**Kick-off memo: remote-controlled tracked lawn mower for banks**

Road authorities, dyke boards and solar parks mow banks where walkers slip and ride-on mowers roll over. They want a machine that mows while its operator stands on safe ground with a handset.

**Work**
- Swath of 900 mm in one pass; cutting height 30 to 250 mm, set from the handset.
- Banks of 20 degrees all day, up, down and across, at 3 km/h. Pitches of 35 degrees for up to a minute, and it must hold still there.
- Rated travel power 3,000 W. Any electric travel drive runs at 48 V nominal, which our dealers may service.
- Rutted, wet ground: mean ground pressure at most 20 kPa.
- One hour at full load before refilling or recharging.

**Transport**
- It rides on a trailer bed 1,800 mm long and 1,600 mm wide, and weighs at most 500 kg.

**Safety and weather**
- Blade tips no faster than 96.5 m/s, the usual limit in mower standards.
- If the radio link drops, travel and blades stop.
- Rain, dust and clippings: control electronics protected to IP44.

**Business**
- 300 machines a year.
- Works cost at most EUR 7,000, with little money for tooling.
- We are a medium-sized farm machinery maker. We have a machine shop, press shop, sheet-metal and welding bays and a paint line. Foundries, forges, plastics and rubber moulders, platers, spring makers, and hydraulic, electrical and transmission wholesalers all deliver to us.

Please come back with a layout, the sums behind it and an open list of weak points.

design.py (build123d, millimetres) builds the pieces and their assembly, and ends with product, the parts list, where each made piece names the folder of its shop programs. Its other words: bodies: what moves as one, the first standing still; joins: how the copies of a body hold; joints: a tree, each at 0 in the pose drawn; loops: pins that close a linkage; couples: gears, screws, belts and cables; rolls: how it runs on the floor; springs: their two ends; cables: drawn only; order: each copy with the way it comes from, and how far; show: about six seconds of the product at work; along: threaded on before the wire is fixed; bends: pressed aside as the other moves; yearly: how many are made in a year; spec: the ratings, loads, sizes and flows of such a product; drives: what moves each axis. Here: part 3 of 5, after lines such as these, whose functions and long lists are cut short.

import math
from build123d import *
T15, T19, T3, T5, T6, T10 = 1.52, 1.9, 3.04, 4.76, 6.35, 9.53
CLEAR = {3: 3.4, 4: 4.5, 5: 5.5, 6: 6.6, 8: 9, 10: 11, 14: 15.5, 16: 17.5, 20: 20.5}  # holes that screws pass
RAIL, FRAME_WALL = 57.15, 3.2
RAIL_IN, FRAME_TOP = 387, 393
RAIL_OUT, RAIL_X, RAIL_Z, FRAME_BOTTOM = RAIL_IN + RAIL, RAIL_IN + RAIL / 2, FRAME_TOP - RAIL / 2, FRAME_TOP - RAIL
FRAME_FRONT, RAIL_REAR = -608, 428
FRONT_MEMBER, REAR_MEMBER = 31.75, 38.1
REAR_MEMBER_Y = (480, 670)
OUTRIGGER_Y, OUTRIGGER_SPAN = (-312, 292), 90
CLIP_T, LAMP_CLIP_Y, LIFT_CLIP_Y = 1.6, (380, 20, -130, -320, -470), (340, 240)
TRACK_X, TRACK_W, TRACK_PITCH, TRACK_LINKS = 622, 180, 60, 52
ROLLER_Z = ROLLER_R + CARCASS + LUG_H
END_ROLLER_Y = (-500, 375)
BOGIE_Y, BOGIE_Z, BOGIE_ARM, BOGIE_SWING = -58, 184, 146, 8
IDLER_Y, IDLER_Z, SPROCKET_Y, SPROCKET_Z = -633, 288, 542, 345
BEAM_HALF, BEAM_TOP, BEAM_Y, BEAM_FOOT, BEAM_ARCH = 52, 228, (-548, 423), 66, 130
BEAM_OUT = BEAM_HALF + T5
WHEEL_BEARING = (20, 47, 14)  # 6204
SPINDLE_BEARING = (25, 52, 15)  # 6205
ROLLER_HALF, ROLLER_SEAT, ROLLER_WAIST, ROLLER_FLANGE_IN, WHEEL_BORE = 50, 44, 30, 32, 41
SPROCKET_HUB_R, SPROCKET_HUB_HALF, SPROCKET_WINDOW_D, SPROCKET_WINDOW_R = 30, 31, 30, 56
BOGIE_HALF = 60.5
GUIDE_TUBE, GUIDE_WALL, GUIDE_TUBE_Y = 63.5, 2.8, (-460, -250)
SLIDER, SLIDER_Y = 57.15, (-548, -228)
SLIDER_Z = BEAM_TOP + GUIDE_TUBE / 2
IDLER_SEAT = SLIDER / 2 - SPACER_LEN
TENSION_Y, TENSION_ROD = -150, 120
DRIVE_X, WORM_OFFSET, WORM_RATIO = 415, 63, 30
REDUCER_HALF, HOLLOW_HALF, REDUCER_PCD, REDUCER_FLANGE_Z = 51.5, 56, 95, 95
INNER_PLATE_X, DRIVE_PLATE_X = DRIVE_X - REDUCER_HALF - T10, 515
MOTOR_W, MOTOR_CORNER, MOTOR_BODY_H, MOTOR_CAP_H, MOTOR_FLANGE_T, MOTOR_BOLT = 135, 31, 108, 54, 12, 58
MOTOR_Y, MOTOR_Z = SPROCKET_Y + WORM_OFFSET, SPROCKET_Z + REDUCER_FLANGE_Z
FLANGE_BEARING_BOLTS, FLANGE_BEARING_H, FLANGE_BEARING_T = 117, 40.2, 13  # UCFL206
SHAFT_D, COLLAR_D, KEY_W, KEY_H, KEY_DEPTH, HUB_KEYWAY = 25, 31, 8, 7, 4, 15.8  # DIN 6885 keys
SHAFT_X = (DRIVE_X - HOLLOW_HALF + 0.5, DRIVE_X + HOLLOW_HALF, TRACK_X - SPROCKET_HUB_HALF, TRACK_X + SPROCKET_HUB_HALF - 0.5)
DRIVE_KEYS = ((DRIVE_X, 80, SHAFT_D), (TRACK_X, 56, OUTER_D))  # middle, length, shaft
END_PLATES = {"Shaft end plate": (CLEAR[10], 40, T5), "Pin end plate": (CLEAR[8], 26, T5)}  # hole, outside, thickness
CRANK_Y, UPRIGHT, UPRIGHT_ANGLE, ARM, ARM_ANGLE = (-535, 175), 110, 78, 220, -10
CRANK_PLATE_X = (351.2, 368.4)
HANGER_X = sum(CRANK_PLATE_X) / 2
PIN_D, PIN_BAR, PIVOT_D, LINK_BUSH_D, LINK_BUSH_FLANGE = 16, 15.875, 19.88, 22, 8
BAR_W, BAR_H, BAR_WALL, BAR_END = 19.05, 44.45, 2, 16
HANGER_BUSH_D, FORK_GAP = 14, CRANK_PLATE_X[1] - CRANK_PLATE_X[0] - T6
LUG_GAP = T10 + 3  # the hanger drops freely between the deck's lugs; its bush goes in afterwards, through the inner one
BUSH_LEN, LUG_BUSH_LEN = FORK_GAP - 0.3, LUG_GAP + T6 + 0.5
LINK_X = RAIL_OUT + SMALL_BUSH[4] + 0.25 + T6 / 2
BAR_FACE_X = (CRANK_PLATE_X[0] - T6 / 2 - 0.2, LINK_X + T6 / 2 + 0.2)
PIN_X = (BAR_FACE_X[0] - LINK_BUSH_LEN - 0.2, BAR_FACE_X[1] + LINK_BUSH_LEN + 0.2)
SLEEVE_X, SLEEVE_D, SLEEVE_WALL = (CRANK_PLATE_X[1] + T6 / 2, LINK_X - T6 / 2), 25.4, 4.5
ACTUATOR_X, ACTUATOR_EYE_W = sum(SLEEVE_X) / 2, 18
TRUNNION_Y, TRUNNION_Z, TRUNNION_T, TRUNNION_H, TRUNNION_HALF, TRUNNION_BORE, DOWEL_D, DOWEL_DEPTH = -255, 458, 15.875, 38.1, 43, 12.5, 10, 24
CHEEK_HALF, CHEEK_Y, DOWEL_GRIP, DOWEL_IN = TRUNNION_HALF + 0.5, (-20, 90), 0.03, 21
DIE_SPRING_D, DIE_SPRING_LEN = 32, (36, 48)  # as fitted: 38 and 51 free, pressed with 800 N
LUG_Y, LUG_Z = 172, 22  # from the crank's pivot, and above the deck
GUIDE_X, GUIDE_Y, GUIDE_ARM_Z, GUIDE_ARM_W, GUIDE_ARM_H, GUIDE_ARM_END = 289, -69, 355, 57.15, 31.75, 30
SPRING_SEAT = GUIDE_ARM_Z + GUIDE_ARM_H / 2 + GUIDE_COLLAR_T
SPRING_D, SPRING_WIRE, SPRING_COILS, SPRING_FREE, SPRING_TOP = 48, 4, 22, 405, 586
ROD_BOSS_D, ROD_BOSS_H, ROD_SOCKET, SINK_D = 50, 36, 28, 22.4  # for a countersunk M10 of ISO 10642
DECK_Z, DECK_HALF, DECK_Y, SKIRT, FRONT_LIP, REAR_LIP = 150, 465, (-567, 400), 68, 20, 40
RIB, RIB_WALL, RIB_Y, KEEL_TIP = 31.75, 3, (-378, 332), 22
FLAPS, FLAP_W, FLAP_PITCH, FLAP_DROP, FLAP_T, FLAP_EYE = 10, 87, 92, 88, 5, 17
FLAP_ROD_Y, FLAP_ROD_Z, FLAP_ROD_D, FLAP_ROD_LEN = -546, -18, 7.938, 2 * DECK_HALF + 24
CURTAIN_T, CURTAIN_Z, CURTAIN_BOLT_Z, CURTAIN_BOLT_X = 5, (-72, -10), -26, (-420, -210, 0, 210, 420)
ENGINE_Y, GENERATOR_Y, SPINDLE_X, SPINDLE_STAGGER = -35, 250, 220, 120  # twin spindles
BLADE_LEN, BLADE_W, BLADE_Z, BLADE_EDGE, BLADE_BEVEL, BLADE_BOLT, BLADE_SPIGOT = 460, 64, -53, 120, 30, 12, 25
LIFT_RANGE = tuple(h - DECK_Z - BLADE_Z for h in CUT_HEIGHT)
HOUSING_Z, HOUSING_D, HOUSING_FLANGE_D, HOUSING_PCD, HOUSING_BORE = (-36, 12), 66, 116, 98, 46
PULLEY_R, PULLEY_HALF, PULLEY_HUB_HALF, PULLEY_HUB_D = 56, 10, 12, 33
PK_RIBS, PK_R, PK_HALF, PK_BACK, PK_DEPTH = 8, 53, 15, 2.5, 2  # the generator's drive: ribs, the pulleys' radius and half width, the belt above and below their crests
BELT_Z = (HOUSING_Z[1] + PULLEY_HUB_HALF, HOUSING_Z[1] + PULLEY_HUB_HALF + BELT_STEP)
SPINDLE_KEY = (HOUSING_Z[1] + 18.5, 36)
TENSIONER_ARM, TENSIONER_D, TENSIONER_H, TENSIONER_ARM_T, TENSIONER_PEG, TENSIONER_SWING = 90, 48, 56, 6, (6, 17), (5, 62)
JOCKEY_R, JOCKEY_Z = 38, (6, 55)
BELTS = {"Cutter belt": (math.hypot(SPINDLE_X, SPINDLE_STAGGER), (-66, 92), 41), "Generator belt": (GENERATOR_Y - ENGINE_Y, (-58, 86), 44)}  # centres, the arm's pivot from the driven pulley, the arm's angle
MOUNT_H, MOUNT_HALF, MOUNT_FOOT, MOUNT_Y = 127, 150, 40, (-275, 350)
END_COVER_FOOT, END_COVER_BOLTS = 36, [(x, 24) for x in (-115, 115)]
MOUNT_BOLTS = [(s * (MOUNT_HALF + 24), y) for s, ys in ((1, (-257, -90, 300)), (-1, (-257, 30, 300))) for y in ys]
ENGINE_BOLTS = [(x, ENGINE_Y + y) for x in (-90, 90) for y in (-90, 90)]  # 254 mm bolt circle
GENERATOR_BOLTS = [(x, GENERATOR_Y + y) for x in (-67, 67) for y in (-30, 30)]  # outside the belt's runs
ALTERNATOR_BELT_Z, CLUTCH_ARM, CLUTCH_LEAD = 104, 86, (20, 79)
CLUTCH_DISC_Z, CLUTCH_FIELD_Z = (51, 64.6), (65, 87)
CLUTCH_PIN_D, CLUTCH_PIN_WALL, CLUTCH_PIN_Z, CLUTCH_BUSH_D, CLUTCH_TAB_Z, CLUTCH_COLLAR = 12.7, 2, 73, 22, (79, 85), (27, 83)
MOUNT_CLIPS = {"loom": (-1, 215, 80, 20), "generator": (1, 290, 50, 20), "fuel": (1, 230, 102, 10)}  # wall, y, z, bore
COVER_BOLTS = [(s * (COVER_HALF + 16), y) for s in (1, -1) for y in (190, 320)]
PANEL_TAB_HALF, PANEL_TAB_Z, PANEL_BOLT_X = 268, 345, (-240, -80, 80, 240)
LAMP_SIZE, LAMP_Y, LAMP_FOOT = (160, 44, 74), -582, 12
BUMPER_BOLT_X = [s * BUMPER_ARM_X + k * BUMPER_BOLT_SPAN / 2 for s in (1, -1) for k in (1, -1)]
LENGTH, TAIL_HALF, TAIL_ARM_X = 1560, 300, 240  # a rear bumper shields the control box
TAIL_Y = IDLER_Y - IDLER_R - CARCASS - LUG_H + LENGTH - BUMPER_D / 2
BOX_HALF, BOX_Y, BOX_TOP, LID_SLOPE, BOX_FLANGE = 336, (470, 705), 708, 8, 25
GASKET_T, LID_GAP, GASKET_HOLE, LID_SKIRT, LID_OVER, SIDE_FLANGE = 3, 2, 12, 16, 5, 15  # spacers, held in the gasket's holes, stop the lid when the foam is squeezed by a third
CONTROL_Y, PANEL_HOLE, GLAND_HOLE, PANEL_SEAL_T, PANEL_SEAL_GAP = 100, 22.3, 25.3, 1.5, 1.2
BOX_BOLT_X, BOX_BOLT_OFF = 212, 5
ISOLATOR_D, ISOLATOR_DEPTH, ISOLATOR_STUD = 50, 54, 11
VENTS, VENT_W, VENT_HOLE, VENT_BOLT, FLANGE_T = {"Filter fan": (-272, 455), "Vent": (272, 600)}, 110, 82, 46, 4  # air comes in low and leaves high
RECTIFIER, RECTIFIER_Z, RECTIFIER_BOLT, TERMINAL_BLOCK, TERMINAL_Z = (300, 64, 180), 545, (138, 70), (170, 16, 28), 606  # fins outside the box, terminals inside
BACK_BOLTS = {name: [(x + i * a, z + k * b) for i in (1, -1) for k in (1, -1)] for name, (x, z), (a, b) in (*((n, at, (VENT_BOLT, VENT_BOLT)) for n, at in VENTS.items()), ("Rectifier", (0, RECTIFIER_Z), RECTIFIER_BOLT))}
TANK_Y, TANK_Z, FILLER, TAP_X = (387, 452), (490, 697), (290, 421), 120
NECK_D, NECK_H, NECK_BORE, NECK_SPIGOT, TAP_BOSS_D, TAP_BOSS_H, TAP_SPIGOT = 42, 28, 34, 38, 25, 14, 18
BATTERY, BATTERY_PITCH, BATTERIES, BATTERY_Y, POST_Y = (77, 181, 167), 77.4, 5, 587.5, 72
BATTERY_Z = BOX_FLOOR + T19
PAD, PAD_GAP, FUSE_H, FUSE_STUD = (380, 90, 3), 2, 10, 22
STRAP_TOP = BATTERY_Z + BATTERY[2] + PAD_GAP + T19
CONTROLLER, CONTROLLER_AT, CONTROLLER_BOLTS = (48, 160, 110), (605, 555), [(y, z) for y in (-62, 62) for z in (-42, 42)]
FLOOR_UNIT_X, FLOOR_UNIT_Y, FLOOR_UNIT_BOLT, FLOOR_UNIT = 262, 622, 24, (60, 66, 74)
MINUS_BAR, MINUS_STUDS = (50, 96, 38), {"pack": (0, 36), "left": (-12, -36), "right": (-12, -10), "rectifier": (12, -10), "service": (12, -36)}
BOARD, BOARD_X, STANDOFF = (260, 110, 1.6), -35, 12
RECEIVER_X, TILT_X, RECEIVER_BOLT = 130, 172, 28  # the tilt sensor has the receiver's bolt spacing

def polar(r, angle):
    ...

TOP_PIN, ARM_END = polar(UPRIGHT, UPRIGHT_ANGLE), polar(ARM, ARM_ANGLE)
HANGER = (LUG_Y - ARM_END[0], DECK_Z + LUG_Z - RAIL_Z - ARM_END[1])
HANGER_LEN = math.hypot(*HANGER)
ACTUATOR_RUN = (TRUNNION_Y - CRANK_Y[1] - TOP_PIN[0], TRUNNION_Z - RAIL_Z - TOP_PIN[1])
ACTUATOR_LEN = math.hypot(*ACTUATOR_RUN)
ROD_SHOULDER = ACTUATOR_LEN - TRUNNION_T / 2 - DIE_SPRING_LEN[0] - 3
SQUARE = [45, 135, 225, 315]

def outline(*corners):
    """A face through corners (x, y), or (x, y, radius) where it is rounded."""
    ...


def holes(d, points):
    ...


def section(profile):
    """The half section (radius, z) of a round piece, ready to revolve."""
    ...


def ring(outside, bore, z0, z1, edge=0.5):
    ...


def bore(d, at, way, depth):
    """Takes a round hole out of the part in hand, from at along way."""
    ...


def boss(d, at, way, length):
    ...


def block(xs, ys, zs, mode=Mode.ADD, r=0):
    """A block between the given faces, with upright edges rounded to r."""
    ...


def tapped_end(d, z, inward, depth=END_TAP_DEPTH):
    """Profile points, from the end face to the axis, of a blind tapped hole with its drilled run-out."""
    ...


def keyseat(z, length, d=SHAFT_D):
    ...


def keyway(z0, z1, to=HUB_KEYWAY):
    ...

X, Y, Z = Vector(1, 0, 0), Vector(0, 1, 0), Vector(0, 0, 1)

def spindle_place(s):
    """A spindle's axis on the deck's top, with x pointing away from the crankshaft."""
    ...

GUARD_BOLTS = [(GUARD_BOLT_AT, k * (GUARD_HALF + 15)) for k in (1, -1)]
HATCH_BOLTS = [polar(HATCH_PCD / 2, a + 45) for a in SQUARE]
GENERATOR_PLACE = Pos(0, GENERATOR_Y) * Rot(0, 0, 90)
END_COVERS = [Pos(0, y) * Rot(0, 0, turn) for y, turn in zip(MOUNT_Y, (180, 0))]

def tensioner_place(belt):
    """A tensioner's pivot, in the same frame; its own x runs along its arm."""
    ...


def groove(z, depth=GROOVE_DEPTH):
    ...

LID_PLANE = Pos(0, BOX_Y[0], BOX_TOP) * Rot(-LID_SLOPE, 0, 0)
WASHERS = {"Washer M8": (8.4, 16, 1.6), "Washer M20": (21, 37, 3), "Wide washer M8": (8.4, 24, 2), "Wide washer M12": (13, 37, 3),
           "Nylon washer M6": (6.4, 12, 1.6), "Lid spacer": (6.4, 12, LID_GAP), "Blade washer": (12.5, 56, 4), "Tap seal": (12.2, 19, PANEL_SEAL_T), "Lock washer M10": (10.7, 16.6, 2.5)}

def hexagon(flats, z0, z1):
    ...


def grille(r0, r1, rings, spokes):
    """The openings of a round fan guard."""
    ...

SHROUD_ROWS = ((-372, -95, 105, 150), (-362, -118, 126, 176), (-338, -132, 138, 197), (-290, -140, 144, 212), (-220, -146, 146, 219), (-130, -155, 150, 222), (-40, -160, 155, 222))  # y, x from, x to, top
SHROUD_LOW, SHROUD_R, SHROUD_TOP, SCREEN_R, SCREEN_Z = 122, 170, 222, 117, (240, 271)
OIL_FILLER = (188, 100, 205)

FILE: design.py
GOVERNOR, GOVERNOR_TOP, REGULATOR_ANGLE, REGULATOR_Z = (-198, 52), 208, 20, (152, 190)
EXHAUST_D, EXHAUST_BORE, EXHAUST_LEG, EXHAUST_BEND_R, EXHAUST_DROP = 26, 22, 22, 39, 40  # the tail pipe turns down, so that it blows under the crank, the link bar and the lamp's lead
ENGINE_THREADS = [(x, y - ENGINE_Y) for x, y in ENGINE_BOLTS] + [(0, -CLUTCH_ARM)]


def make_engine():
    with BuildPart() as engine:
        block((-135, 135), (-135, 140), (0, 44), r=50)
        block((-140, 140), (-140, 145), (44, 54), r=55)
        block((-125, 125), (-130, 132), (54, SHROUD_LOW), r=60)
        block((-45, 55), (-300, -125), (30, SHROUD_LOW - 6), r=10)
        for y in range(-290, -150, 14):
            block((-75, 85), (y, y + 5), (14, SHROUD_LOW))
        extrude(Plane.XZ.offset(300) * outline((-65, 22, 20), (75, 22, 20), (75, 118, 20), (-65, 118, 20)), amount=52)
        boss(44, (55, -280, 70), X, 140)
        block((175, 235), (-310, -250), (40, 96), r=8)
        boss(66, (-158, 45, 20), Z, SHROUD_LOW - 20)
        boss(26, (110, 60, 30), Vector(*OIL_FILLER) - Vector(110, 60, 150), 70)
        boss(26, (*OIL_FILLER[:2], 50), Z, OIL_FILLER[2] - 50)
        block((110, OIL_FILLER[0]), (OIL_FILLER[1] - 13, OIL_FILLER[1] + 13), (50, 76))
        block((GOVERNOR[0] - 16, GOVERNOR[0] + 22), (GOVERNOR[1] - 20, GOVERNOR[1] + 20), (SHROUD_LOW - 30, SHROUD_LOW + 30), r=6)
        boss(16, (*GOVERNOR, SHROUD_LOW), Z, GOVERNOR_TOP - SHROUD_LOW)
        boss(80, (0, 0, 0), -Z, 4)
        bore(35.1, (0, 0, -4), Z, SHROUD_LOW + 4)
        bore(150, (0, 0, 29.8), Z, 70.4)
        for x, y in ENGINE_THREADS:
            bore(8, (x, y, 0), Z, 22)
    return engine.part


def make_crankshaft():
    low, step = BELT_Z[0] - 10.5 - MOUNT_H, ALTERNATOR_BELT_Z + PK_HALF - MOUNT_H
    with BuildPart() as crank:
        revolve(section([*tapped_end(10, low, 1)[::-1], (11.5, low), (12.5, low + 1), (12.5, step), (17.5, step), (17.5, 30), (70, 30), (70, 100), (17.5, 100), (17.5, 140), (100, 140), (100, 205), (0, 205)]))
        keyseat(step - 42, 80)
    return crank.part


def make_shroud():
    with BuildPart() as shroud:
        loft([Plane.XZ.offset(-y) * outline((x0, SHROUD_LOW), (x1, SHROUD_LOW), (x1, top, 0.55 * (top - SHROUD_LOW)), (x0, top, 0.55 * (top - SHROUD_LOW))) for y, x0, x1, top in SHROUD_ROWS])
        revolve(section([(0, SHROUD_LOW), (SHROUD_R, SHROUD_LOW), (SHROUD_R, SHROUD_TOP - 8, 30), (SCREEN_R + 16, SHROUD_TOP + 1, 4), (SCREEN_R + 12, SCREEN_Z[0], 4), (0, SCREEN_Z[0])]))
        extrude(Pos(0, 0, SHROUD_TOP - 30) * outline((-70, -322, 24), (76, -322, 24), (112, -60), (-112, -60)), amount=35, taper=12)
        bore(2 * SCREEN_R - 12, (0, 0, SHROUD_LOW), Z, SCREEN_Z[0])
        block((-100, 110), (-335, 0), (SHROUD_LOW, SHROUD_LOW + 50), Mode.SUBTRACT)
    return shroud.part

def make_fan_screen():
    high = SCREEN_Z[1] - SCREEN_Z[0]
    with BuildPart() as screen:
        revolve(section([(0, high), (SCREEN_R, high, 3), (SCREEN_R, 0), (SCREEN_R - 4, 0), (SCREEN_R - 4, high - 3), (0, high - 3)]))
        extrude(grille(22, SCREEN_R - 9, 7, 12).moved(Pos(0, 0, high)), amount=-3, mode=Mode.SUBTRACT)
        with BuildSketch(Plane.XY.offset(5)):
            with PolarLocations(SCREEN_R - 2, 60):
                Rectangle(8, 5)
        extrude(amount=high - 11, mode=Mode.SUBTRACT)
    return screen.part


def make_engine_regulator():  # for the 12 V charging coil; x runs out from the crankshaft
    with BuildPart() as regulator:
        block((SHROUD_R, SHROUD_R + 22), (-17, 17), REGULATOR_Z, r=3)
        for y in (-9, 0, 9):
            block((SHROUD_R + 12, SHROUD_R + 22), (y - 2.5, y + 2.5), REGULATOR_Z, Mode.SUBTRACT)
    return regulator.part


def make_air_cleaner():
    with BuildPart() as cleaner:
        block((156, 266), (-345, -85), (96, 186), r=40)
        fillet(cleaner.edges().group_by(Axis.Z)[-1], 32)
        block((153, 269), (-348, -82), (118, 126), r=43)
        extrude(Plane.YZ.offset(262) * outline((-290, 138, 2), (-140, 138, 2), (-140, 144, 2), (-290, 144, 2)), amount=6, dir=X)
        boss(30, (205, -305, 170), Z, 24)
        block((200, 210), (-322, -288), (194, 204), r=3)
        bore(2 * SHROUD_R + 1, (0, 0, 90), Z, 120)
    return cleaner.part


def make_silencer():
    mouth = Vector(-150, -425, 0)
    knee = mouth - EXHAUST_LEG * X
    with BuildPart() as silencer:
        revolve(Plane.XY * outline((-150, -425), (-150, -377, 14), (110, -377, 14), (110, -425)), axis=Axis((0, -425, 0), X))
        for x in (-100, -20, 60):
            boss(100, (x, -425, 0), X, 6)
        boss(32, (-20, -352, 10), -Y, 40)
        with BuildLine() as path:
            FilletPolyline(mouth, knee, knee - Plane.XZ.from_local_coords(polar(EXHAUST_LEG, EXHAUST_DROP)), radius=EXHAUST_BEND_R)
        with BuildSketch(Plane(origin=mouth, z_dir=-X)):
            Circle(EXHAUST_D / 2)
            holes(EXHAUST_BORE, [(0, 0)])
        sweep(path=path.wire())
        bore(EXHAUST_BORE, mouth, X, 10)
    return silencer.part


def make_cap(d, high):
    with BuildPart() as cap:
        revolve(section([(0, 0), (d / 2, 0), (d / 2, high, 4), (0, high)]))
        with BuildSketch():
            with PolarLocations(d / 2 + 1, 12):
                Circle(2.5)
        extrude(amount=high, mode=Mode.SUBTRACT)
    return cap.part


def make_clutch_field():  # rides on its own bearing on the hub; heights from the deck's top
    with BuildPart() as field:
        revolve(section(ring(136, 44.1, *CLUTCH_FIELD_Z, 1)))
        block((-17, 17), (-CLUTCH_ARM - 17, -50), CLUTCH_TAB_Z, r=12)
        bore(CLUTCH_BUSH_D, (0, -CLUTCH_ARM, 0), Z, MOUNT_H)
        bore(2 * CLUTCH_COLLAR[0] + 0.4, (0, 0, CLUTCH_COLLAR[1] - 0.1), Z, MOUNT_H)
    return field.part


def make_clutch_bush():  # slides 4 each way on the pin, and gives 2 across it
    (low, top), r, hole = CLUTCH_TAB_Z, CLUTCH_BUSH_D / 2, CLUTCH_PIN_D / 2
    with BuildPart() as bush:
        revolve(section([(hole, low - 2), (r + 3, low - 2), (r + 3, low), (r, low), (r, top), (r + 3, top), (r + 3, top + 2), (hole, top + 2)]))
    return bush.part


def make_clutch_pulley():
    low, top, (under, upper) = BELT_Z[0] - 11, ALTERNATOR_BELT_Z - PK_HALF, CLUTCH_DISC_Z
    with BuildPart() as pulley:
        revolve(section([(12.5, low), (PULLEY_R, low), (PULLEY_R, under), (66, under), (66, upper), (22, upper), (22, CLUTCH_COLLAR[1]), CLUTCH_COLLAR, (CLUTCH_COLLAR[0], top), (12.5, top)]))
        for z in BELT_Z:
            revolve(section(groove(z)), mode=Mode.SUBTRACT)
        keyway(low, top)
    return pulley.part


TERMINAL_BOX = (22, -118, 26, 84)  # half width, front, from and to in height


def make_generator():
    with BuildPart() as generator:
        revolve(section([(0, -4), (25, -4), (25, 0), (82, 0), (82, 24), (76, 24), (76, 96), (82, 96), (82, 122, 10), (0, 122)]))
        with BuildSketch(Plane.XY.offset(122)):
            with PolarLocations(55, 12):
                SlotOverall(26, 9)
        extrude(amount=-12, mode=Mode.SUBTRACT)
        block((-TERMINAL_BOX[0], TERMINAL_BOX[0]), (TERMINAL_BOX[1], -70), TERMINAL_BOX[2:], r=4)
        bore(30.1, (0, 0, -4), Z, 116)
        bore(101, (0, 0, 24.8), Z, 70.4)
        for x, y in GENERATOR_BOLTS:
            bore(8, (x, y - GENERATOR_Y, 0), Z, 18)
    return generator.part


def make_generator_rotor():
    step = ALTERNATOR_BELT_Z + PK_HALF - MOUNT_H
    low = step - 2 * PK_HALF + 0.5
    with BuildPart() as rotor:
        revolve(section([*tapped_end(10, low, 1)[::-1], (11.5, low), (12.5, low + 1), (12.5, step), (15, step), (15, 25), (50, 25), (50, 95), (15, 95), (15, 110), (0, 110)]))
        keyseat(step - 11, 20)
    return rotor.part


def make_lamp():
    w, d, h = LAMP_SIZE
    with BuildPart() as lamp:
        extrude(Plane.XZ * outline((-w / 2, LAMP_FOOT, 8), (w / 2, LAMP_FOOT, 8), (w / 2, LAMP_FOOT + h, 8), (-w / 2, LAMP_FOOT + h, 8)), amount=d / 2, both=True)
        block((4 - w / 2, w / 2 - 4), (-d / 2, 6 - d / 2), (LAMP_FOOT + 4, LAMP_FOOT + h - 4), Mode.SUBTRACT)
        for x in range(-60, 61, 12):
            block((x - 3, x + 3), (d / 2 - 12, d / 2), (LAMP_FOOT, LAMP_FOOT + h), Mode.SUBTRACT)
        block((-16, 16), (-10, 10), (0, LAMP_FOOT), r=3)
        bore(8, (0, 0, 0), Z, 16)
    return lamp.part


def make_lamp_reflector():
    w, d, h = LAMP_SIZE
    with BuildPart() as reflector:
        block((4 - w / 2, w / 2 - 4), (1 - d / 2, 6 - d / 2), (LAMP_FOOT + 4, LAMP_FOOT + h - 4))
        with BuildSketch(Plane.XZ.offset(d / 2 - 1)):
            with Locations((0, LAMP_FOOT + h / 2)):
                with GridLocations(24, 21, 6, 3):
                    Circle(9)
        extrude(amount=-4, taper=45, mode=Mode.SUBTRACT)
    return reflector.part


def make_fuel_cap():
    with BuildPart() as cap:
        add(make_cap(68, 24))
        bore(NECK_D, (0, 0, 0), Z, 14)
        boss(24, (0, 0, 24), Z, 7)
        extrude(Plane.XZ * outline((-5, 31), (5, 31), (13, 42, 4), (13, 60, 6), (-13, 60, 6), (-13, 42, 4)), amount=3, both=True)
    return cap.part


def make_fuel_tap():
    with BuildPart() as tap:
        add(hexagon(19, -10, 0))
        boss(12, (0, 0, 0), Z, 13)
        boss(18, (0, 0, -10), -Z, 22)
        boss(8, (0, 0, -20), -Y, 26)
        block((8, 13), (-3, 3), (-40, -16))
        bore(5, (0, 0, 13), -Z, 37)
        bore(4, (0, 0, -20), -Y, 26)
    return tap.part


def make_battery():
    with BuildPart() as battery:
        block((-BATTERY[0] / 2, BATTERY[0] / 2), (-BATTERY[1] / 2, BATTERY[1] / 2), (0, BATTERY[2]), r=4)
        for k in (1, -1):
            boss(14, (0, k * POST_Y, BATTERY[2]), Z, 4)
            bore(5, (0, k * POST_Y, BATTERY[2] + 4), -Z, 12)
    return battery.part


def make_terminal_fuse(studs=()):
    half = 11 + max(studs, default=0)
    with BuildPart() as fuse:
        block((-half, half), (-11, 11), (0, FUSE_H), r=2)
        for x in studs:
            boss(8, (x, 0, FUSE_H), Z, 6)
        bore(CLEAR[5], (0, 0, 0), Z, FUSE_H)
    return fuse.part


def make_controller():  # its back at x = 0
    t, w, h = CONTROLLER
    with BuildPart() as controller:
        block((-t, 0), (-w / 2, w / 2), (-h / 2, h / 2), r=3)
        for y in range(-66, 67, 12):
            block((-t, 8 - t), (y - 3, y + 3), (-h / 2, h / 2), Mode.SUBTRACT)
        for y, z in CONTROLLER_BOLTS:
            bore(5, (0, y, z), -X, 12)
        for y in (-36, 0, 36):
            boss(12, (-t / 2, y, -h / 2 - 8), Z, h + 16)
    return controller.part


def make_contactor():
    w, d, h = FLOOR_UNIT
    with BuildPart() as unit:
        block((-w / 2, w / 2), (-d / 2, d / 2), (0, h), r=5)
        for k in (1, -1):
            bore(5, (0, k * FLOOR_UNIT_BOLT, 0), Z, 12)
            boss(10, (0, k * 18, h), Z, 10)
    return unit.part


def make_minus_bar():  # one stud for each lug
    w, d, h = MINUS_BAR
    with BuildPart() as bar:
        block((-w / 2, w / 2), (-d / 2, d / 2), (0, 16), r=5)
        block((3 - w / 2, w / 2 - 3), (3 - d / 2, 0), (16, 22), r=2)
        block((-10, 10), (0, d / 2 - 3), (16, 22))
        for x, y in MINUS_STUDS.values():
            boss(8, (x, y, 22), Z, h - 22)
        for k in (1, -1):
            bore(5, (0, k * FLOOR_UNIT_BOLT, 0), Z, 12)
    return bar.part


def make_rectifier():  # on the wall at y = 0
    (w, d, h), (wide, deep, high), z = RECTIFIER, TERMINAL_BLOCK, TERMINAL_Z - RECTIFIER_Z
    with BuildPart() as unit:
        block((-w / 2, w / 2), (0, FLANGE_T), (-h / 2, h / 2))
        block((24 - w / 2, w / 2 - 24), (0, d), (-h / 2, h / 2))
        for x in range(-120, 121, 12):
            block((x - 4, x + 4), (22, d), (-h / 2, h / 2), Mode.SUBTRACT)
        block((-wide / 2, wide / 2), (-deep, 0), (z - high / 2, z + high / 2))
        for x, at in BACK_BOLTS["Rectifier"]:
            bore(CLEAR[6], (x, 0, at - RECTIFIER_Z), Y, FLANGE_T)
    return unit.part


def make_receiver():
    with BuildPart() as receiver:
        block((-15, 15), (-RECEIVER_BOLT - 6, RECEIVER_BOLT + 6), (0, 1.6), r=3)
        block((-15, 15), (-22, 22), (0, 15), r=2)
        for k in (1, -1):
            bore(CLEAR[3], (0, k * RECEIVER_BOLT, 0), Z, 2)
    return receiver.part


def make_tilt_sensor():
    with BuildPart() as sensor:
        block((-13, 13), (-RECEIVER_BOLT - 6, RECEIVER_BOLT + 6), (0, 1.6), r=3)
        block((-13, 13), (-18, 18), (0, 15), r=2)
        for k in (1, -1):
            bore(CLEAR[3], (0, k * RECEIVER_BOLT, 0), Z, 2)
    return sensor.part


def panel_part(head):
    """A part for a 22 mm panel hole: head is its profile above the panel."""
    with BuildPart() as part:
        revolve(section([(0, -34), (10, -34), (10, -14), (11, -13), (11, 0), *head]))
    return part.part


def make_isolator():  # four studs M8
    r = ISOLATOR_D / 2
    with BuildPart() as isolator:
        revolve(section([(0, 12 - ISOLATOR_DEPTH), (r - 1, 12 - ISOLATOR_DEPTH), (r - 1, -14), (r, -13), (r, 0), (32, 0), (32, 9, 5), (0, 9)]))
        for a in SQUARE:
            boss(8, (*polar(ISOLATOR_STUD * math.sqrt(2), a), -ISOLATOR_DEPTH), Z, 12)
        block((-24, 24), (-6, 6), (9, 24), r=5)
    return isolator.part


# ================================================================ where every copy stands, what it moves with, and when it goes in
PLACES, BODIES = {}, {"frame": []}
JOINS, JOINTS, LOOPS, COUPLES, DRIVES, SPRINGS, BENDS, ORDER = ([] for _ in range(8))
SIDES = {1: "left", -1: "right"}


def put(piece, place, body="frame"):
    PLACES.setdefault(piece, []).append(place)
    name = f"{piece}-{len(PLACES[piece])}"
    BODIES.setdefault(body, []).append(name)
    return name


def aim(at, way, across=None):
    """A place whose z points along way."""
    way = Vector(way)
    return Plane(origin=at, x_dir=across or (Y if abs(way.X) > 0.5 else X), z_dir=way).location


def facing(s):
    return Rot(0, 0, 90 - 90 * s)


def numbers(v):
    return [round(n, 4) for n in v]


def step(steps, copies, way=None, travel=0, then=None, **more):
    entry = {"put": [copies] if isinstance(copies, str) else list(copies), **more}
    if then is not None:
        entry["path"] = [numbers(Vector(way).normalized() * travel), numbers(then)]
    elif way is not None:
        entry.update({"from": numbers(Vector(way).normalized()), "travel": travel})
    steps.append(entry)


def group(steps, name, inside, way=None, travel=0, **more):
    steps.append({"group": name, "steps": inside})
    step(steps, "@" + name, way, travel, **more)


def join(kind, one, *others):
    JOINS.extend([one, other, kind] for other in others)


def hinge(name, on, moves, at, axis=X, **more):
    JOINTS.append({"name": name, "type": "hinge", "on": on, "moves": moves, "at": numbers(at), "axis": numbers(axis), **more})


def screws(steps, screw, points, way, body="frame", *washers, nut=None, grip=0, travel=60, then=None, nut_travel=18):
    """Screws whose heads (or washers) bear at points and look along way; a nut lies grip behind each. On frame, drives and deck, those without a lock nut take medium thread locker."""
    way, points, stack = Vector(way), [Vector(p) for p in points], 0
    for washer in washers:
        step(steps, [put(washer, aim(p + way * stack, way), body) for p in points], way, 20)
        stack += {**WASHERS, **END_PLATES}[washer][2]
    step(steps, [put(screw, aim(p + way * stack, way), body) for p in points], way, travel, then)
    if nut:
        step(steps, [put(nut, aim(p - way * grip, -way), body) for p in points], -way, nut_travel, then)


def end_bolt(steps, at, way, body):
    """Clamps a hub on its shaft. The key carries the torque, and a wedge washer locks the bolt for either way of turning."""
    screws(steps, "Bolt M10x25", [at], way, body, "Shaft end plate", "Lock washer M10")


def clinch(steps, sheet, points, way, body="frame"):
    nuts = [put("Clinch nut M6", aim(p, way), body) for p in points]
    step(steps, nuts, way, 20)
    join("press", sheet, *nuts)


def rail_clip(s, y, outward):
    return aim((s * RAIL_X, y, FRAME_TOP), Z, -s * outward * Y)


def mount_clip(name):
    s, y, z, _ = MOUNT_CLIPS[name]
    return aim((s * MOUNT_HALF, y, DECK_Z + z), s * X, s * Y)


def clips(steps, d, screw, places, body="frame"):
    way = (places[0] * Pos(Z)).position - places[0].position
    step(steps, [put(f"Cable clip {d}", place, body) for place in places], way, 30)
    screws(steps, screw, [place.position + way * CLIP_T for place in places], way, body, travel=20)


def bearing(size, place, fixed_to_bore, fixed_to_seat):
    return [put(size + " inner ring", place, fixed_to_bore), put(size + " outer ring", place, fixed_to_seat)]


def axle_nuts(steps, centre, half, body):
    for k in (1, -1):
        step(steps, put("Washer M20", aim(centre + k * half * X, k * X), body), k * X, 40)
        step(steps, put("Lock nut M20", aim(centre + k * (half + 3) * X, k * X), body), k * X, 40)


def wheel(piece, name, centre, seat, axle_piece, spacer_piece, carrier):
    """A wheel on two bearings, built aside on its axle. Gives its copy and the steps."""
    steps, copy, shaft = [], put(piece, aim(centre, X), name), put(axle_piece, aim(centre, X), carrier)
    step(steps, copy)
    for k in (1, -1):
        rings = bearing("Bearing 6204", aim(centre + k * (seat - WHEEL_BEARING[2]) * X, k * X), carrier, name)
        if k < 0:
            step(steps, shaft, -X, 200)
        step(steps, rings, k * X, 90)
        join("press", rings[1], copy)
    for k in (1, -1):
        step(steps, put(spacer_piece, aim(centre + k * seat * X, k * X), carrier), k * X, 70)
    hinge(name, carrier, name, centre)
    return copy, steps


def weld_frame():
    front = put("Front member", Pos(0, FRAME_FRONT + FRONT_MEMBER / 2, RAIL_Z))
    rear = [put("Rear member", Pos(0, y, RAIL_Z)) for y in REAR_MEMBER_Y]
    step(ORDER, front)
    bosses = [put("Weld boss", aim((x, FRAME_FRONT, RAIL_Z), -Y)) for x in (*PANEL_BOLT_X, *BUMPER_BOLT_X)]
    step(ORDER, bosses, -Y, 30)
    join("weld", front, *bosses)
    sleeves = []
    for s, side in SIDES.items():
        out = s * X

        def weld(piece, place, way, *to, travel=200, steps=ORDER):
            copy = put(piece, place)
            step(steps, copy, way, travel)
            join("weld", copy, *to)  # MIG fillets in a jig
            return copy

        rail = weld("Side rail", Pos(s * RAIL_X, 0, RAIL_Z), out, front)
        weld("Rail cap", Pos(s * RAIL_X, FRAME_FRONT + T3 / 2, RAIL_Z), -Y, rail)
        for y in CRANK_Y:
            sleeve = weld("Crank sleeve", aim((s * RAIL_X, y, RAIL_Z), X), out, rail)
            sleeves += [(sleeve, "Flanged bush 20", Vector(s * RAIL_X + k * RAIL / 2, y, RAIL_Z), k * X) for k in (1, -1)]
        web = weld("Drive web", Pos(0, RAIL_REAR + T10 / 2) * facing(s), Y, rail)
        inner = weld("Inner plate", Pos(s * (INNER_PLATE_X + T10 / 2), 0), Z, web)
        if s > 0:
            step(ORDER, rear, Z, 200)
            for member, y in zip(rear, REAR_MEMBER_Y):
                for x in (-BOX_BOLT_X, BOX_BOLT_X):
                    weld("Weld boss", Pos(x, y + BOX_BOLT_OFF, FRAME_TOP), Z, member)
        join("weld", inner, *rear)
        arm = weld("Guide arm", Pos(s * GUIDE_X, GUIDE_Y, GUIDE_ARM_Z) * facing(s), Z, rail)
        sleeve = weld("Guide sleeve", Pos(s * GUIDE_X, GUIDE_Y, SPRING_SEAT), Z, arm)
        sleeves.append((sleeve, "Flanged bush 25", Vector(s * GUIDE_X, GUIDE_Y, SPRING_SEAT), Z))

        beam, x = [], s * TRACK_X
        top = weld("Beam top", Pos(x, 0, BEAM_TOP), None, steps=beam)
        plates = [weld("Beam side", Pos(x + k * (BEAM_HALF + T5 / 2), 0), -Z, top, steps=beam) for k in (1, -1)]
        sleeve = weld("Bogie sleeve", aim((x, BOGIE_Y, BOGIE_Z), X), X, *plates, steps=beam)
        sleeves += [(sleeve, "Flanged bush 25", Vector(x + k * BEAM_OUT, BOGIE_Y, BOGIE_Z), k * X) for k in (1, -1)]
        weld("Tension guide", Pos(x, GUIDE_TUBE_Y[1], SLIDER_Z), Z, top, steps=beam)
        weld("Tension bracket", Pos(x, TENSION_Y, SLIDER_Z), Z, top, steps=beam)
        group(ORDER, side + " beam", beam, -Z, 300)
        for y in OUTRIGGER_Y:
            pad = weld("Outrigger pad", Pos(s * RAIL_OUT, y, RAIL_Z) * facing(s), Z, rail)
            cheeks = [weld("Outrigger plate", Pos(0, y + k * (OUTRIGGER_SPAN + T5) / 2) * facing(s), Z, pad, top, travel=250) for k in (-1, 1)]
            for piece in ("Outrigger floor", "Outrigger cap"):
                weld(piece, Pos(0, y) * facing(s), Z, pad, *cheeks)
        weld("Drive plate", Pos(s * (DRIVE_PLATE_X + T10 / 2), SPROCKET_Y, SPROCKET_Z), Y, web, cheeks[1], travel=300)
        weld("Trunnion bracket", Pos(s * ACTUATOR_X, TRUNNION_Y, FRAME_TOP), Z, rail)
    arms = [weld("Tail arm", Pos(s * TAIL_ARM_X, TAIL_Y, RAIL_Z), Y, rear[1]) for s in SIDES]
    tail = weld("Tail bumper", Pos(0, TAIL_Y, RAIL_Z), Y, *arms)
    for s in SIDES:
        weld("Bumper cap", aim((s * TAIL_HALF, TAIL_Y, RAIL_Z), s * X), s * X, tail, travel=30)
    for sleeve, piece, at, way in sleeves:
        bush = put(piece, aim(at, way))
        step(ORDER, bush, way, 40)
        join("press", bush, sleeve)
    clips(ORDER, 5, "Pan screw M3x8", [rail_clip(s, y, outward) for s in SIDES for ys, outward in ((LAMP_CLIP_Y, 1), (LIFT_CLIP_Y, -1)) for y in ys])


def fit_undercarriage(s):
    side, x, out, running = SIDES[s], s * TRACK_X, s * X, []
    for end, y in zip(("front", "rear"), END_ROLLER_Y):
        name, centre = f"{side} {end} roller", Vector(x, y, ROLLER_Z)
        copy, steps = wheel("Roller", name, centre, ROLLER_SEAT, "Wheel axle", "Wheel spacer", "frame")
        group(ORDER, name, steps, -Z, 150)
        axle_nuts(ORDER, centre, BEAM_OUT, "frame")
        running.append((name, copy))

    bogie, pivot = side + " bogie", Vector(x, BOGIE_Y, BOGIE_Z)
    step(ORDER, put("Pivot axle", aim(pivot, X), bogie), out, 200)
    centres = [Vector(x, BOGIE_Y + k * BOGIE_ARM, ROLLER_Z) for k in (-1, 1)]
    for end, centre in zip(("second", "third"), centres):
        name = f"{side} {end} roller"
        copy, steps = wheel("Roller", name, centre, ROLLER_SEAT, "Bogie axle", "Bogie spacer", bogie)
        group(ORDER, name, steps, -Z, 150)
        running.append((name, copy))
    for k in (1, -1):
        step(ORDER, put("Bogie plate", Pos(pivot + k * (BOGIE_HALF + T6 / 2) * X), bogie), k * X, 50)
    for centre in (pivot, *centres):
        axle_nuts(ORDER, centre, BOGIE_HALF + T6, bogie)
    hinge(bogie, "frame", bogie, pivot, range=[-BOGIE_SWING, BOGIE_SWING], holds_by="load")

    steps, centre = [], Vector(x, IDLER_Y, IDLER_Z)  # the slider moves by its two nuts; it is listed with the frame, as set and locked
    slider, end = put("Tension slider", Pos(x, SLIDER_Y[1], SLIDER_Z)), put("Slider end", Pos(x, SLIDER_Y[1] + T10 / 2, SLIDER_Z))
    forks = [put("Idler fork", Pos(centre + k * (SLIDER + T6) / 2 * X)) for k in (1, -1)]
    join("weld", slider, end, *forks)
    step(steps, slider)
    step(steps, end, Y, 30)
    step(steps, forks, Z, 100)
    step(steps, put("Tension screw", aim((x, SLIDER_Y[1] - 4, SLIDER_Z), Y)), Y, 30)
    step(steps, put("Nut M16", aim((x, SLIDER_Y[1] + T10, SLIDER_Z), Y)), Y, 130)
    step(steps, put("Nut M16", aim((x, TENSION_Y - T10 / 2, SLIDER_Z), -Y)), Y, 70)
    group(ORDER, side + " tensioner", steps, -Y, 480)
    step(ORDER, put("Nut M16", aim((x, TENSION_Y + T10 / 2, SLIDER_Z), Y)), Y, 50)
    copy, steps = wheel("Idler", side + " idler", centre, IDLER_SEAT, "Idler axle", "Wheel spacer", "frame")
    group(ORDER, side + " idler", steps, -Y, 150)
    axle_nuts(ORDER, centre, SLIDER / 2 + T6, "frame")
    running.append((side + " idler", copy))

    drive, rotor, centre = side + " track", side + " motor", Vector(s * DRIVE_X, SPROCKET_Y, SPROCKET_Z)
    on_axis = lambda d: Vector(s * d, SPROCKET_Y, SPROCKET_Z)
    motor_at = Pos(s * DRIVE_X, MOTOR_Y, MOTOR_Z)
    reducer = [put("Reducer", Pos(centre)), put("Worm wheel", aim(centre, out), drive), put("Worm", Pos(s * DRIVE_X, MOTOR_Y, SPROCKET_Z), rotor)]
    step(ORDER, reducer, out, 6, 250 * Z)
    screws(ORDER, "Cap screw M8x22", [on_axis(INNER_PLATE_X) + Vector(0, *polar(REDUCER_PCD / 2, a)) for a in SQUARE], -out)
    steps, face = [], on_axis(DRIVE_PLATE_X + T10)
    shaft = put("Drive shaft", aim(on_axis(SHAFT_X[0]), out), drive)
    step(steps, shaft)
    step(steps, [put("Flange bearing", aim(face, out)), put("Bearing insert", aim(face, out), drive)], -out, 210)
    step(steps, [put(f"Key 8x7x{length}", aim(on_axis(at) + Y * (seat - SHAFT_D) / 2, out), drive) for at, length, seat in DRIVE_KEYS], Y, 20)
    group(ORDER, side + " shaft", steps, out, 320)
    end_bolt(ORDER, on_axis(DRIVE_X - HOLLOW_HALF), -out, drive)  # the flange bearing is locked on the shaft after this, so it takes no thrust
    screws(ORDER, "Bolt M14x45", [face + out * FLANGE_BEARING_T + k * FLANGE_BEARING_BOLTS / 2 * Y for k in (1, -1)], out, nut="Lock nut M14", grip=FLANGE_BEARING_T + T10, nut_travel=24)
    sprocket = put("Sprocket", aim(on_axis(TRACK_X), out), drive)
    step(ORDER, sprocket, out, 100)
    end_bolt(ORDER, on_axis(TRACK_X + SPROCKET_HUB_HALF), out, drive)
    track = put("Track", Pos(x, 0))
    step(ORDER, track, in_place="wound")  # an endless track, levered on from the side with the idler drawn back
    motor = [put("Motor", motor_at), put("Motor rotor", motor_at, rotor), put("Motor cap", motor_at * Pos(0, 0, MOTOR_BODY_H))]
    hinge(drive, "frame", drive, on_axis(TRACK_X))
    hinge(rotor, "frame", rotor, motor_at.position, Z)
    COUPLES.append({"follows": rotor, "drive": drive, "ratio": WORM_RATIO, "between": [reducer[2], reducer[1]], "unit": True})
    COUPLES.extend({"follows": name, "drive": drive, "between": [copy, sprocket], "belt": track} for name, copy in running)
    BENDS.extend([track, copy] for name, copy in running[2:4])
    # 1.5 kW at 3000 rpm is 4.8 N m; 1:30 at 74% gives 105 N m at 37 A and 3.6 km/h, and 225 N m at the controller's limit of 80 A; a 45 degree bank asks 150.
    # 4170 rpm without load gives 5 km/h. A worm of 1:30 creeps when shaken, so the motor has a brake
    DRIVES.append({"joint": drive, "by": motor[:2], "rated": 105, "peak": 225, "speed": 834, "brake": True})
    return motor, motor_at


def fit_lift(s):
    side, out = SIDES[s], s * X
    for end, y in zip(("front", "rear"), CRANK_Y):
        crank, hanger, steps = f"{side} {end} crank", f"{side} {end} hanger", []
        at = lambda x, point=(0, 0): Vector(s * x, y + point[0], RAIL_Z + point[1])
        shaft, pin = put("Pivot shaft", aim(at(CRANK_PLATE_X[0] - T6 / 2), out), crank), put("Top pin", aim(at(sum(PIN_X) / 2, TOP_PIN), X), crank)
        step(steps, shaft)
        for x in CRANK_PLATE_X[::-1]:
            plate = put("Crank plate", Pos(at(x)), crank)
            step(steps, plate, -out, 90)
            join("weld", plate, shaft, pin)
            if x == CRANK_PLATE_X[1]:
                step(steps, pin, out, 170)
        eyes = []
        step(eyes, put("Hanger", Pos(at(HANGER_X, ARM_END)) * Rot(math.degrees(math.atan2(HANGER[1], HANGER[0])), 0, 0), hanger))
        step(eyes, put("Hanger bush", aim(at(HANGER_X - FORK_GAP / 2, ARM_END), out), crank), out, 20)
        group(steps, hanger, eyes, -Z, 60)
        screws(steps, "Bolt M10x35", [at(CRANK_PLATE_X[0] - T6 / 2, ARM_END)], -out, crank, nut="Lock nut M10", grip=CRANK_PLATE_X[1] - CRANK_PLATE_X[0] + T6)
        group(ORDER, crank, steps, -out, 135)
        hinge(crank, "frame", crank, at(RAIL_X), range=swing("crank"))
        hinge(hanger, crank, hanger, at(HANGER_X, ARM_END), range=swing("hanger"))
        LOOPS.append({"between": [hanger, "deck"], "at": numbers(Vector(s * HANGER_X, y + LUG_Y, DECK_Z + LUG_Z)), "axis": [1, 0, 0]})
        if end == "front":
            step(ORDER, put("Long sleeve", aim(at(SLEEVE_X[0], TOP_PIN), out), crank), out, 120)
        else:
            step(ORDER, put("Short sleeve", aim(at(SLEEVE_X[0], TOP_PIN), out), crank), out, 120)
            fit_actuator(s, at(ACTUATOR_X, TOP_PIN), crank)
            step(ORDER, put("Short sleeve", aim(at(SLEEVE_X[1], TOP_PIN), -out), crank), out, 70)
        step(ORDER, put("Crank link", Pos(at(LINK_X)), crank), out, 50)
        screws(ORDER, "Bolt M8x20", [at(LINK_X + T6 / 2)], out, crank, "Pin end plate", travel=30)
    for which, face, end, k in (("inner", BAR_FACE_X[0], PIN_X[0], -1), ("outer", BAR_FACE_X[1], PIN_X[1], 1)):
        body, steps, way = f"{side} {which} bar", [], k * out
        pins = [Vector(s * face, y + TOP_PIN[0], RAIL_Z + TOP_PIN[1]) for y in CRANK_Y]
        bar = put("Link bar", Pos(pins[0] + way * (LINK_BUSH_FLANGE + BAR_W / 2)), body)
        bushes = [put("Link bush", aim(p, way), body) for p in pins]
        join("press", bar, *bushes)
        step(steps, bar)
        step(steps, bushes, -way, 30)
        group(ORDER, body, steps, way, 40)
        for p, crank in zip(pins, ("front", "rear")):
            screws(ORDER, "Bolt M8x16", [(s * end, p.Y, p.Z)], way, f"{side} {crank} crank", "Wide washer M8", travel=30)
        middle = way * (LINK_BUSH_FLANGE + BAR_W) / 2
        hinge(body, side + " front crank", body, pins[0] + middle, range=swing("bar"))
        LOOPS.append({"between": [body, side + " rear crank"], "at": numbers(pins[1] + middle), "axis": [1, 0, 0]})


def actuator_place(s):
    return Pos(s * ACTUATOR_X, CRANK_Y[1] + TOP_PIN[0], RAIL_Z + TOP_PIN[1]) * Rot(math.degrees(math.atan2(-ACTUATOR_RUN[1], -ACTUATOR_RUN[0])), 0, 0)


def linkage(lift):
    """Each link's angle on the one that carries it, and the actuator's length, with the deck so far above its place as drawn."""
    slope = lambda v: math.degrees(math.atan2(v.Y, v.X))
    lug = Vector(LUG_Y, DECK_Z + LUG_Z + lift - RAIL_Z)
    arm = slope(lug) + math.degrees(math.acos((ARM ** 2 + lug.length ** 2 - HANGER_LEN ** 2) / (2 * ARM * lug.length)))
    reach = Vector(*polar(UPRIGHT, arm - ARM_ANGLE + UPRIGHT_ANGLE)) - Vector(TRUNNION_Y - CRANK_Y[1], TRUNNION_Z - RAIL_Z)
    return {"crank": arm, "bar": -arm, "hanger": slope(lug - Vector(*polar(ARM, arm))) - arm, "actuator": slope(reach) - arm, "stroke": reach.length}


def swing(link):
    """A link's range over the whole range of the cut."""
    return sorted(round(linkage(lift)[link] - linkage(0)[link], 1) for lift in LIFT_RANGE)


def fit_actuator(s, eye, crank):
    side, place, steps = SIDES[s], actuator_place(s), []
    case, rod = side + " actuator", side + " actuator rod"
    along, way = lambda d, z=0: place * aim((0, -d, z), -Y), Vector(0, *ACTUATOR_RUN).normalized()
    unit = [put("Actuator", place, case), put("Actuator rod", along(0), rod), put("Actuator motor", along(62, 38), case)]
    step(steps, unit)
    front = ACTUATOR_LEN + TRUNNION_T / 2
    stack = [("Wide washer M12", along(ROD_SHOULDER)), ("Short die spring", along(ROD_SHOULDER + 3)), ("Trunnion", place * Pos(0, -ACTUATOR_LEN)), ("Long die spring", along(front)),
             ("Wide washer M12", along(front + DIE_SPRING_LEN[1])), ("Lock nut M12", along(front + DIE_SPRING_LEN[1] + 3))]
    copies = [put(piece, at, rod) for piece, at in stack]  # the trunnion floats a few millimetres between its springs; it is listed as one body with the rod
    for copy in copies:
        step(steps, copy, way, 130)
    group(ORDER, case, steps, s * X, 120, turn={"at": numbers(eye), "axis": [1, 0, 0], "angle": -14})
    centre = Vector(s * ACTUATOR_X, TRUNNION_Y, TRUNNION_Z)
    for k in (1, -1):
        dowel = put("Dowel 10x28", aim(centre + k * (TRUNNION_HALF - DOWEL_IN) * X, k * X), rod)
        step(ORDER, dowel, k * X, 40)
        join("press", dowel, copies[2])
    hinge(case, crank, case, eye, range=swing("actuator"))
    JOINTS.append({"name": side + " stroke", "type": "slide", "on": case, "moves": rod, "at": numbers(eye + way * 250), "axis": numbers(way), "range": swing("stroke")})
    LOOPS.append({"between": [rod, "frame"], "at": numbers(centre), "axis": [1, 0, 0]})
    DRIVES.append({"joint": side + " stroke", "by": unit[:2], "rated": 2500, "peak": 3000, "speed": 8, "brake": True})


DECK = Pos(0, 0, DECK_Z)
MOUNT_TOP = DECK_Z + MOUNT_H
ENGINE_AT = Pos(0, ENGINE_Y, MOUNT_TOP)

def fit_tensioner(steps, name, belt, place, sheet, wheel="Tensioner wheel"):
    """Bolts a sprung idler on the face at place, through sheet. Gives its wheel."""
    way = (place * Pos(Z)).position - place.position
    arm, idler, axis = name + " tensioner", name + " jockey", place * Pos(TENSIONER_ARM, 0)
    parts = [put("Tensioner base", place, "deck"), put("Tensioner arm", place, arm), put(wheel, axis, idler)]
    step(steps, parts, way, 130)
    screws(steps, "Bolt M10x25", [place.position - way * sheet], -way, "deck", "Lock washer M10")
    hinge(arm, "deck", arm, place.position + way * TENSIONER_H, Z, range=[TENSIONER_SWING[0] - BELTS[belt][2], 0], holds_by="load")  # as the belt wears, it swings on to the end of its travel
    hinge(idler, arm, idler, axis.position + way * sum(JOCKEY_Z) / 2, Z)
    return parts[2]


def fit_deck():
    steps, on = [], lambda x, y, z=0: Vector(x, y, DECK_Z + z)
    shell = put("Deck shell", DECK, "deck")
    step(steps, shell)
    below = [put("Deck rib", Pos(on(0, y, -T3)) * Rot(-90, 0, 0), "deck") for y in RIB_Y] + [put("Rod boss", Pos(on(s * GUIDE_X, GUIDE_Y, -T3)), "deck") for s in SIDES]
    step(steps, below, -Z, 100)
    join("weld", shell, *below)
    for piece, rib in zip(("Front keel", "Rear keel"), below):
        keels = [put(piece, Pos(on(s * GUIDE_X, GUIDE_Y, -T3)), "deck") for s in SIDES]
        step(steps, keels, -Z, 100)
        for bar, socket in zip(keels, below[2:]):
            join("weld", bar, shell, rib, socket)
    keels = [put("Cross keel", Pos(on(s * GUIDE_X, GUIDE_Y, -T3)) * facing(s), "deck") for s in SIDES]
    step(steps, keels, -Z, 100)
    for bar, socket in zip(keels, below[2:]):
        join("weld", bar, shell, socket)
    eyes = [put("Flap lug", Pos(on((k - FLAPS / 2) * FLAP_PITCH, FLAP_ROD_Y, FLAP_ROD_Z)), "deck") for k in range(1, FLAPS)]
    step(steps, eyes, -Z, 100)
    join("weld", shell, *eyes)
    for k, piece in ((-1, "Inner deck lug"), (1, "Deck lug")):
        lugs = [put(piece, Pos(on(s * (HANGER_X + k * (LUG_GAP + T6) / 2), y + LUG_Y)), "deck") for s in SIDES for y in CRANK_Y]
        step(steps, lugs, Z, 60)
        join("weld", shell, *lugs)
    guard_nuts = [(DECK * spindle_place(s) * Pos(x, y, -T3)).position for s in SIDES for x, y in GUARD_BOLTS]
    cover_bolts = [(DECK * place * Pos(*bolt)).position for place in END_COVERS for bolt in END_COVER_BOLTS]
    clinch(steps, shell, guard_nuts + [p - T3 * Z for p in cover_bolts], -Z, "deck")
    clinch(steps, shell, [on(x, ENGINE_Y + y) for x, y in HATCH_BOLTS], Z, "deck")

    for k in range(FLAPS):
        at, name = on((k - (FLAPS - 1) / 2) * FLAP_PITCH, FLAP_ROD_Y, FLAP_ROD_Z), f"flap {k + 1}"
        flap, sleeve, inside = put("Flap", Pos(at), name), put("Flap sleeve", Pos(at), name), []
        join("overmould", flap, sleeve)
        step(inside, sleeve)
        step(inside, flap, X, FLAP_PITCH)  # they leave the mould as one
        group(steps, name, inside, -Z, 120)
        hinge(name, "deck", name, at, range=[0, 60], slack=True)
    step(steps, put("Flap rod", aim(on(0, FLAP_ROD_Y, FLAP_ROD_Z), X), "deck"), X, 2 * DECK_HALF + 40)
    for s in SIDES:
        step(steps, put("Lock nut M8", aim(on(s * DECK_HALF, FLAP_ROD_Y, FLAP_ROD_Z), s * X), "deck"), s * X, 20)
    step(steps, put("Curtain", Pos(on(0, DECK_Y[1] + CURTAIN_T)), "deck"), Y, 30)
    step(steps, put("Curtain strip", Pos(on(0, DECK_Y[1] + CURTAIN_T + T3, CURTAIN_BOLT_Z)), "deck"), Y, 30)
    screws(steps, "Bolt M6x20", [on(x, DECK_Y[1] + CURTAIN_T + T3, CURTAIN_BOLT_Z) for x in CURTAIN_BOLT_X], Y, "deck", nut="Lock nut M6", grip=CURTAIN_T + 2 * T3)

    pulleys, jockeys = {}, {}
    for (s, side), belt_z in zip(SIDES.items(), BELT_Z):
        name, place, inside = side + " spindle", DECK * spindle_place(s), []
        housing, spindle = put("Spindle housing", place, "deck"), put("Spindle", place, name)
        lower = bearing("Bearing 6205", place * Pos(0, 0, HOUSING_Z[0]), name, "deck")
        upper = bearing("Bearing 6205", place * Pos(0, 0, HOUSING_Z[1] - SPINDLE_BEARING[2]), name, "deck")
        join("press", spindle, lower[0], upper[0])
        step(inside, housing)
        step(inside, lower, -Z, 30)
        step(inside, spindle, -Z, 120)
        step(inside, put("Bearing spacer", place * Pos(0, 0, HOUSING_Z[0] + SPINDLE_BEARING[2]), name), Z, 90)
        step(inside, upper, Z, 70)
        step(inside, put("Key 8x7x36", place * Pos(0, 0, SPINDLE_KEY[0]), name), (place * Pos(X)).position - place.position, 60)
        pulleys[s] = put("Pulley", place * Pos(0, 0, belt_z), name)
        collar = put("Pulley spacer", place * Pos(0, 0, BELT_Z[0] + s * PULLEY_HUB_HALF), name)
        for copy in (pulleys[s], collar)[::s]:
            step(inside, copy, Z, 60)
        end_bolt(inside, place.position + Z * (BELT_Z[1] + PULLEY_HUB_HALF), Z, name)
        group(steps, name, inside, Z, 100)
        screws(steps, "Bolt M8x16", [(place * Pos(*polar(HOUSING_PCD / 2, a), -T3)).position for a in SQUARE], -Z, "deck", "Washer M8")
        hinge(name, "deck", name, place.position, Z)
        jockeys[s] = fit_tensioner(steps, side + " belt", "Cutter belt", place * tensioner_place("Cutter belt"), T3)

    inside, under = [], MOUNT_H - T5
    mount = put("Engine mount", DECK, "deck")
    step(inside, mount)
    clinch(inside, mount, [on(x, y, under) for x, y in COVER_BOLTS], -Z, "deck")
    step(inside, put("Thick grommet", aim(on(-MOUNT_HALF, *CLUTCH_LEAD), -X), "deck"), -X, 10)
    engine = [put("Engine", ENGINE_AT, "deck"), put("Crankshaft", ENGINE_AT, "crankshaft"), put("Engine shroud", ENGINE_AT, "deck"), put("Fan screen", ENGINE_AT * Pos(0, 0, SCREEN_Z[0]), "deck"),
              put("Air cleaner", ENGINE_AT, "deck"), put("Silencer", ENGINE_AT * Pos(0, 0, 50), "deck"), put("Oil cap", ENGINE_AT * Pos(OIL_FILLER), "deck"),
              put("Governor knob", ENGINE_AT * Pos(*GOVERNOR, GOVERNOR_TOP), "deck"), put("Engine regulator", ENGINE_AT * Rot(0, 0, REGULATOR_ANGLE), "deck")]
    step(inside, engine, Z, 150)
    screws(inside, "Bolt M8x20", [on(x, y, under) for x, y in ENGINE_BOLTS], -Z, "deck")
    generator_at = Pos(0, GENERATOR_Y, MOUNT_TOP)
    step(inside, [put("Generator", generator_at, "deck"), put("Generator rotor", generator_at, "generator")], path=[numbers(move) for move in (30 * Z, 8 * Y, 15 * Z, 250 * Y)])  # its terminal box passes behind the shroud's rim
    screws(inside, "Bolt M8x20", [on(x, y, under) for x, y in GENERATOR_BOLTS], -Z, "deck")
    idler = fit_tensioner(inside, "generator belt", "Generator belt", Pos(on(0, 0, under)) * GENERATOR_PLACE * tensioner_place("Generator belt") * Rot(180, 0, 0), T5, "Wide tensioner wheel")
    shoulder = ALTERNATOR_BELT_Z + PK_HALF
    step(inside, [put("Key 8x7x80", Pos(on(0, ENGINE_Y, shoulder - 42)), "crankshaft"), put("Key 8x7x20", Pos(on(0, GENERATOR_Y, shoulder - 11)), "generator")], X, 20)
    driver, follower = put("Generator pulley", Pos(on(0, ENGINE_Y, ALTERNATOR_BELT_Z)), "crankshaft"), put("Generator pulley", Pos(on(0, GENERATOR_Y, ALTERNATOR_BELT_Z)), "generator")
    step(inside, [driver, follower], -Z, 130)
    end_bolt(inside, on(0, GENERATOR_Y, ALTERNATOR_BELT_Z - PK_HALF), -Z, "generator")
    belt = put("Generator belt", Pos(on(0, 0, ALTERNATOR_BELT_Z)) * GENERATOR_PLACE, "deck")
    step(inside, belt, in_place="wound")  # an endless belt, slipped on with its idler swung back
    COUPLES.append({"follows": "generator", "drive": "crankshaft", "between": [follower, driver], "belt": belt})
    COUPLES.append({"follows": "generator belt jockey", "drive": "crankshaft", "between": [idler, driver], "belt": belt, "crossed": True})
    clutch = [put("Clutch field", Pos(on(0, ENGINE_Y)), "deck"), put("Clutch pulley", Pos(on(0, ENGINE_Y)), "crankshaft"), put("Clutch bush", Pos(on(0, ENGINE_Y - CLUTCH_ARM)), "deck")]  # listed as engaged; without current it frees and brakes the blades
    step(inside, clutch, -Z, 130)
    end_bolt(inside, on(0, ENGINE_Y, BELT_Z[0] - 11), -Z, "crankshaft")
    step(inside, put("Clutch pin", Pos(on(0, ENGINE_Y - CLUTCH_ARM, CLUTCH_PIN_Z)), "deck"), -Z, 130)
    screws(inside, "Bolt M8x70", [on(0, ENGINE_Y - CLUTCH_ARM, CLUTCH_PIN_Z)], -Z, "deck")
    step(inside, put("Generator cover", Pos(0, 0, MOUNT_TOP), "deck"), Z, 150)
    screws(inside, "Button screw M6x12", [(x, y, MOUNT_TOP + T19) for x, y in COVER_BOLTS], Z, "deck", travel=20)
    group(steps, "power unit", inside, Z, 200)
    for s in SIDES:
        screws(steps, "Bolt M8x20", [on(x, y, -T3) for x, y in MOUNT_BOLTS if s * x > 0], -Z, "deck", "Washer M8", nut="Lock nut M8", grip=T3 + T5, travel=90, then=s * 330 * X)
    for name, (*_, d) in MOUNT_CLIPS.items():
        clips(steps, d, "Pan screw M4x8", [mount_clip(name)], "deck")
    hinge("crankshaft", "deck", "crankshaft", ENGINE_AT.position, Z)
    hinge("generator", "deck", "generator", generator_at.position, Z)
    DRIVES.append({"joint": "crankshaft", "by": engine[:2], "rated": 36, "peak": 41, "speed": 21600})
    for (s, side), belt_z in zip(SIDES.items(), BELT_Z):
        name = side + " spindle"
        belt = put("Cutter belt", DECK * spindle_place(s) * Pos(0, 0, belt_z), "deck")
        step(steps, belt, in_place="wound")  # an endless belt, laid over the spindle's pulley and, through the hatch, under the clutch, with its idler swung back
        COUPLES.append({"follows": name, "drive": "crankshaft", "between": [pulleys[s], clutch[1]], "belt": belt})
        COUPLES.append({"follows": side + " belt jockey", "drive": "crankshaft", "between": [jockeys[s], clutch[1]], "belt": belt, "crossed": True})
    for s in SIDES:
        place = DECK * spindle_place(s)
        step(steps, put("Belt guard", place, "deck"), Z, 80, s * 330 * X)
        screws(steps, "Button screw M6x10", [(place * Pos(x, y, T19)).position for x, y in GUARD_BOLTS], Z, "deck", travel=20)
    for place, way in zip(END_COVERS, (-Y, Y)):
        step(steps, put("End cover", DECK * place, "deck"), way, 400)
    screws(steps, "Button screw M6x10", [p + T19 * Z for p in cover_bolts], Z, "deck", travel=20)
    step(steps, put("Deck hatch", Pos(on(0, ENGINE_Y, -T3)), "deck"), -Z, 80)
    screws(steps, "Button screw M6x10", [on(x, ENGINE_Y + y, -2 * T3) for x, y in HATCH_BOLTS], -Z, "deck")
    step(steps, [put("Guide rod", Pos(on(s * GUIDE_X, GUIDE_Y)), "deck") for s in SIDES], Z, 50)
    screws(steps, "Sunk screw M10x30", [on(s * GUIDE_X, GUIDE_Y, -T3 - ROD_BOSS_H) for s in SIDES], -Z, "deck")
    for s, side in SIDES.items():
        name, place = side + " spindle", DECK * spindle_place(s)
        step(steps, put("Blade", place * Pos(0, 0, BLADE_Z), name), -Z, 40)
        # One bolt on the axis, at 70 N m, holds the blade by friction: it drives up to 100 N m, and slips round its spigot when it strikes a stone.
        screws(steps, "Bolt M12x25", [place.position + BLADE_Z * Z], -Z, name, "Blade washer")
    group(ORDER, "deck", steps, -Z, 650)

    for s in SIDES:
        for y, away in zip(CRANK_Y, (-450 * Y, 450 * Y)):
            seat = on(s * (HANGER_X + LUG_GAP / 2), y + LUG_Y, LUG_Z)
            step(ORDER, put("Lug bush", aim(seat, -s * X), "deck"), -s * X, 24, away)
            screws(ORDER, "Bolt M10x40", [seat + s * T6 * X], s * X, "deck", nut="Lock nut M10", grip=T6 + LUG_BUSH_LEN, travel=44, then=away)
        seat, top = Vector(s * GUIDE_X, GUIDE_Y, SPRING_SEAT), Vector(s * GUIDE_X, GUIDE_Y, SPRING_TOP)
        spring = put("Lift spring", Pos(seat))
        for copy in (spring, put("Spring cap", Pos(top), "deck"), put("Lock nut M20", Pos(top + Z * T5), "deck")):
            step(ORDER, copy, Z, 260)
        SPRINGS.append({"copy": spring, "from": ["frame", numbers(seat)], "to": ["deck", numbers(top)]})
    JOINTS.insert(0, {"name": "lift", "type": "slide", "on": "frame", "moves": "deck", "at": [GUIDE_X, GUIDE_Y, GUIDE_ARM_Z], "axis": [0, 0, 1], "range": list(LIFT_RANGE)})


def gland(steps, piece, x, z):
    step(steps, put(piece, aim((x, BOX_Y[0], z), -Y)), -Y, 20)
    step(steps, put("Gland nut", aim((x, BOX_Y[0] + T19, z), Y)), Y, 50, (-x / 10, 0, 350))


BOARD_AT = Vector(BOARD_X, BATTERY_Y, STRAP_TOP - T19 + STANDOFF)
TAP_SEAT = TANK_Z[0] - TAP_BOSS_H - PANEL_SEAL_GAP  # the seal is drawn at its free thickness
LID_TOP = LID_PLANE * Pos(0, 0, LID_GAP + T19)


def battery_post(k, end):
    return Vector((k - (BATTERIES - 1) / 2) * BATTERY_PITCH, BATTERY_Y + end * POST_Y, BATTERY_Z + BATTERY[2] + 4)
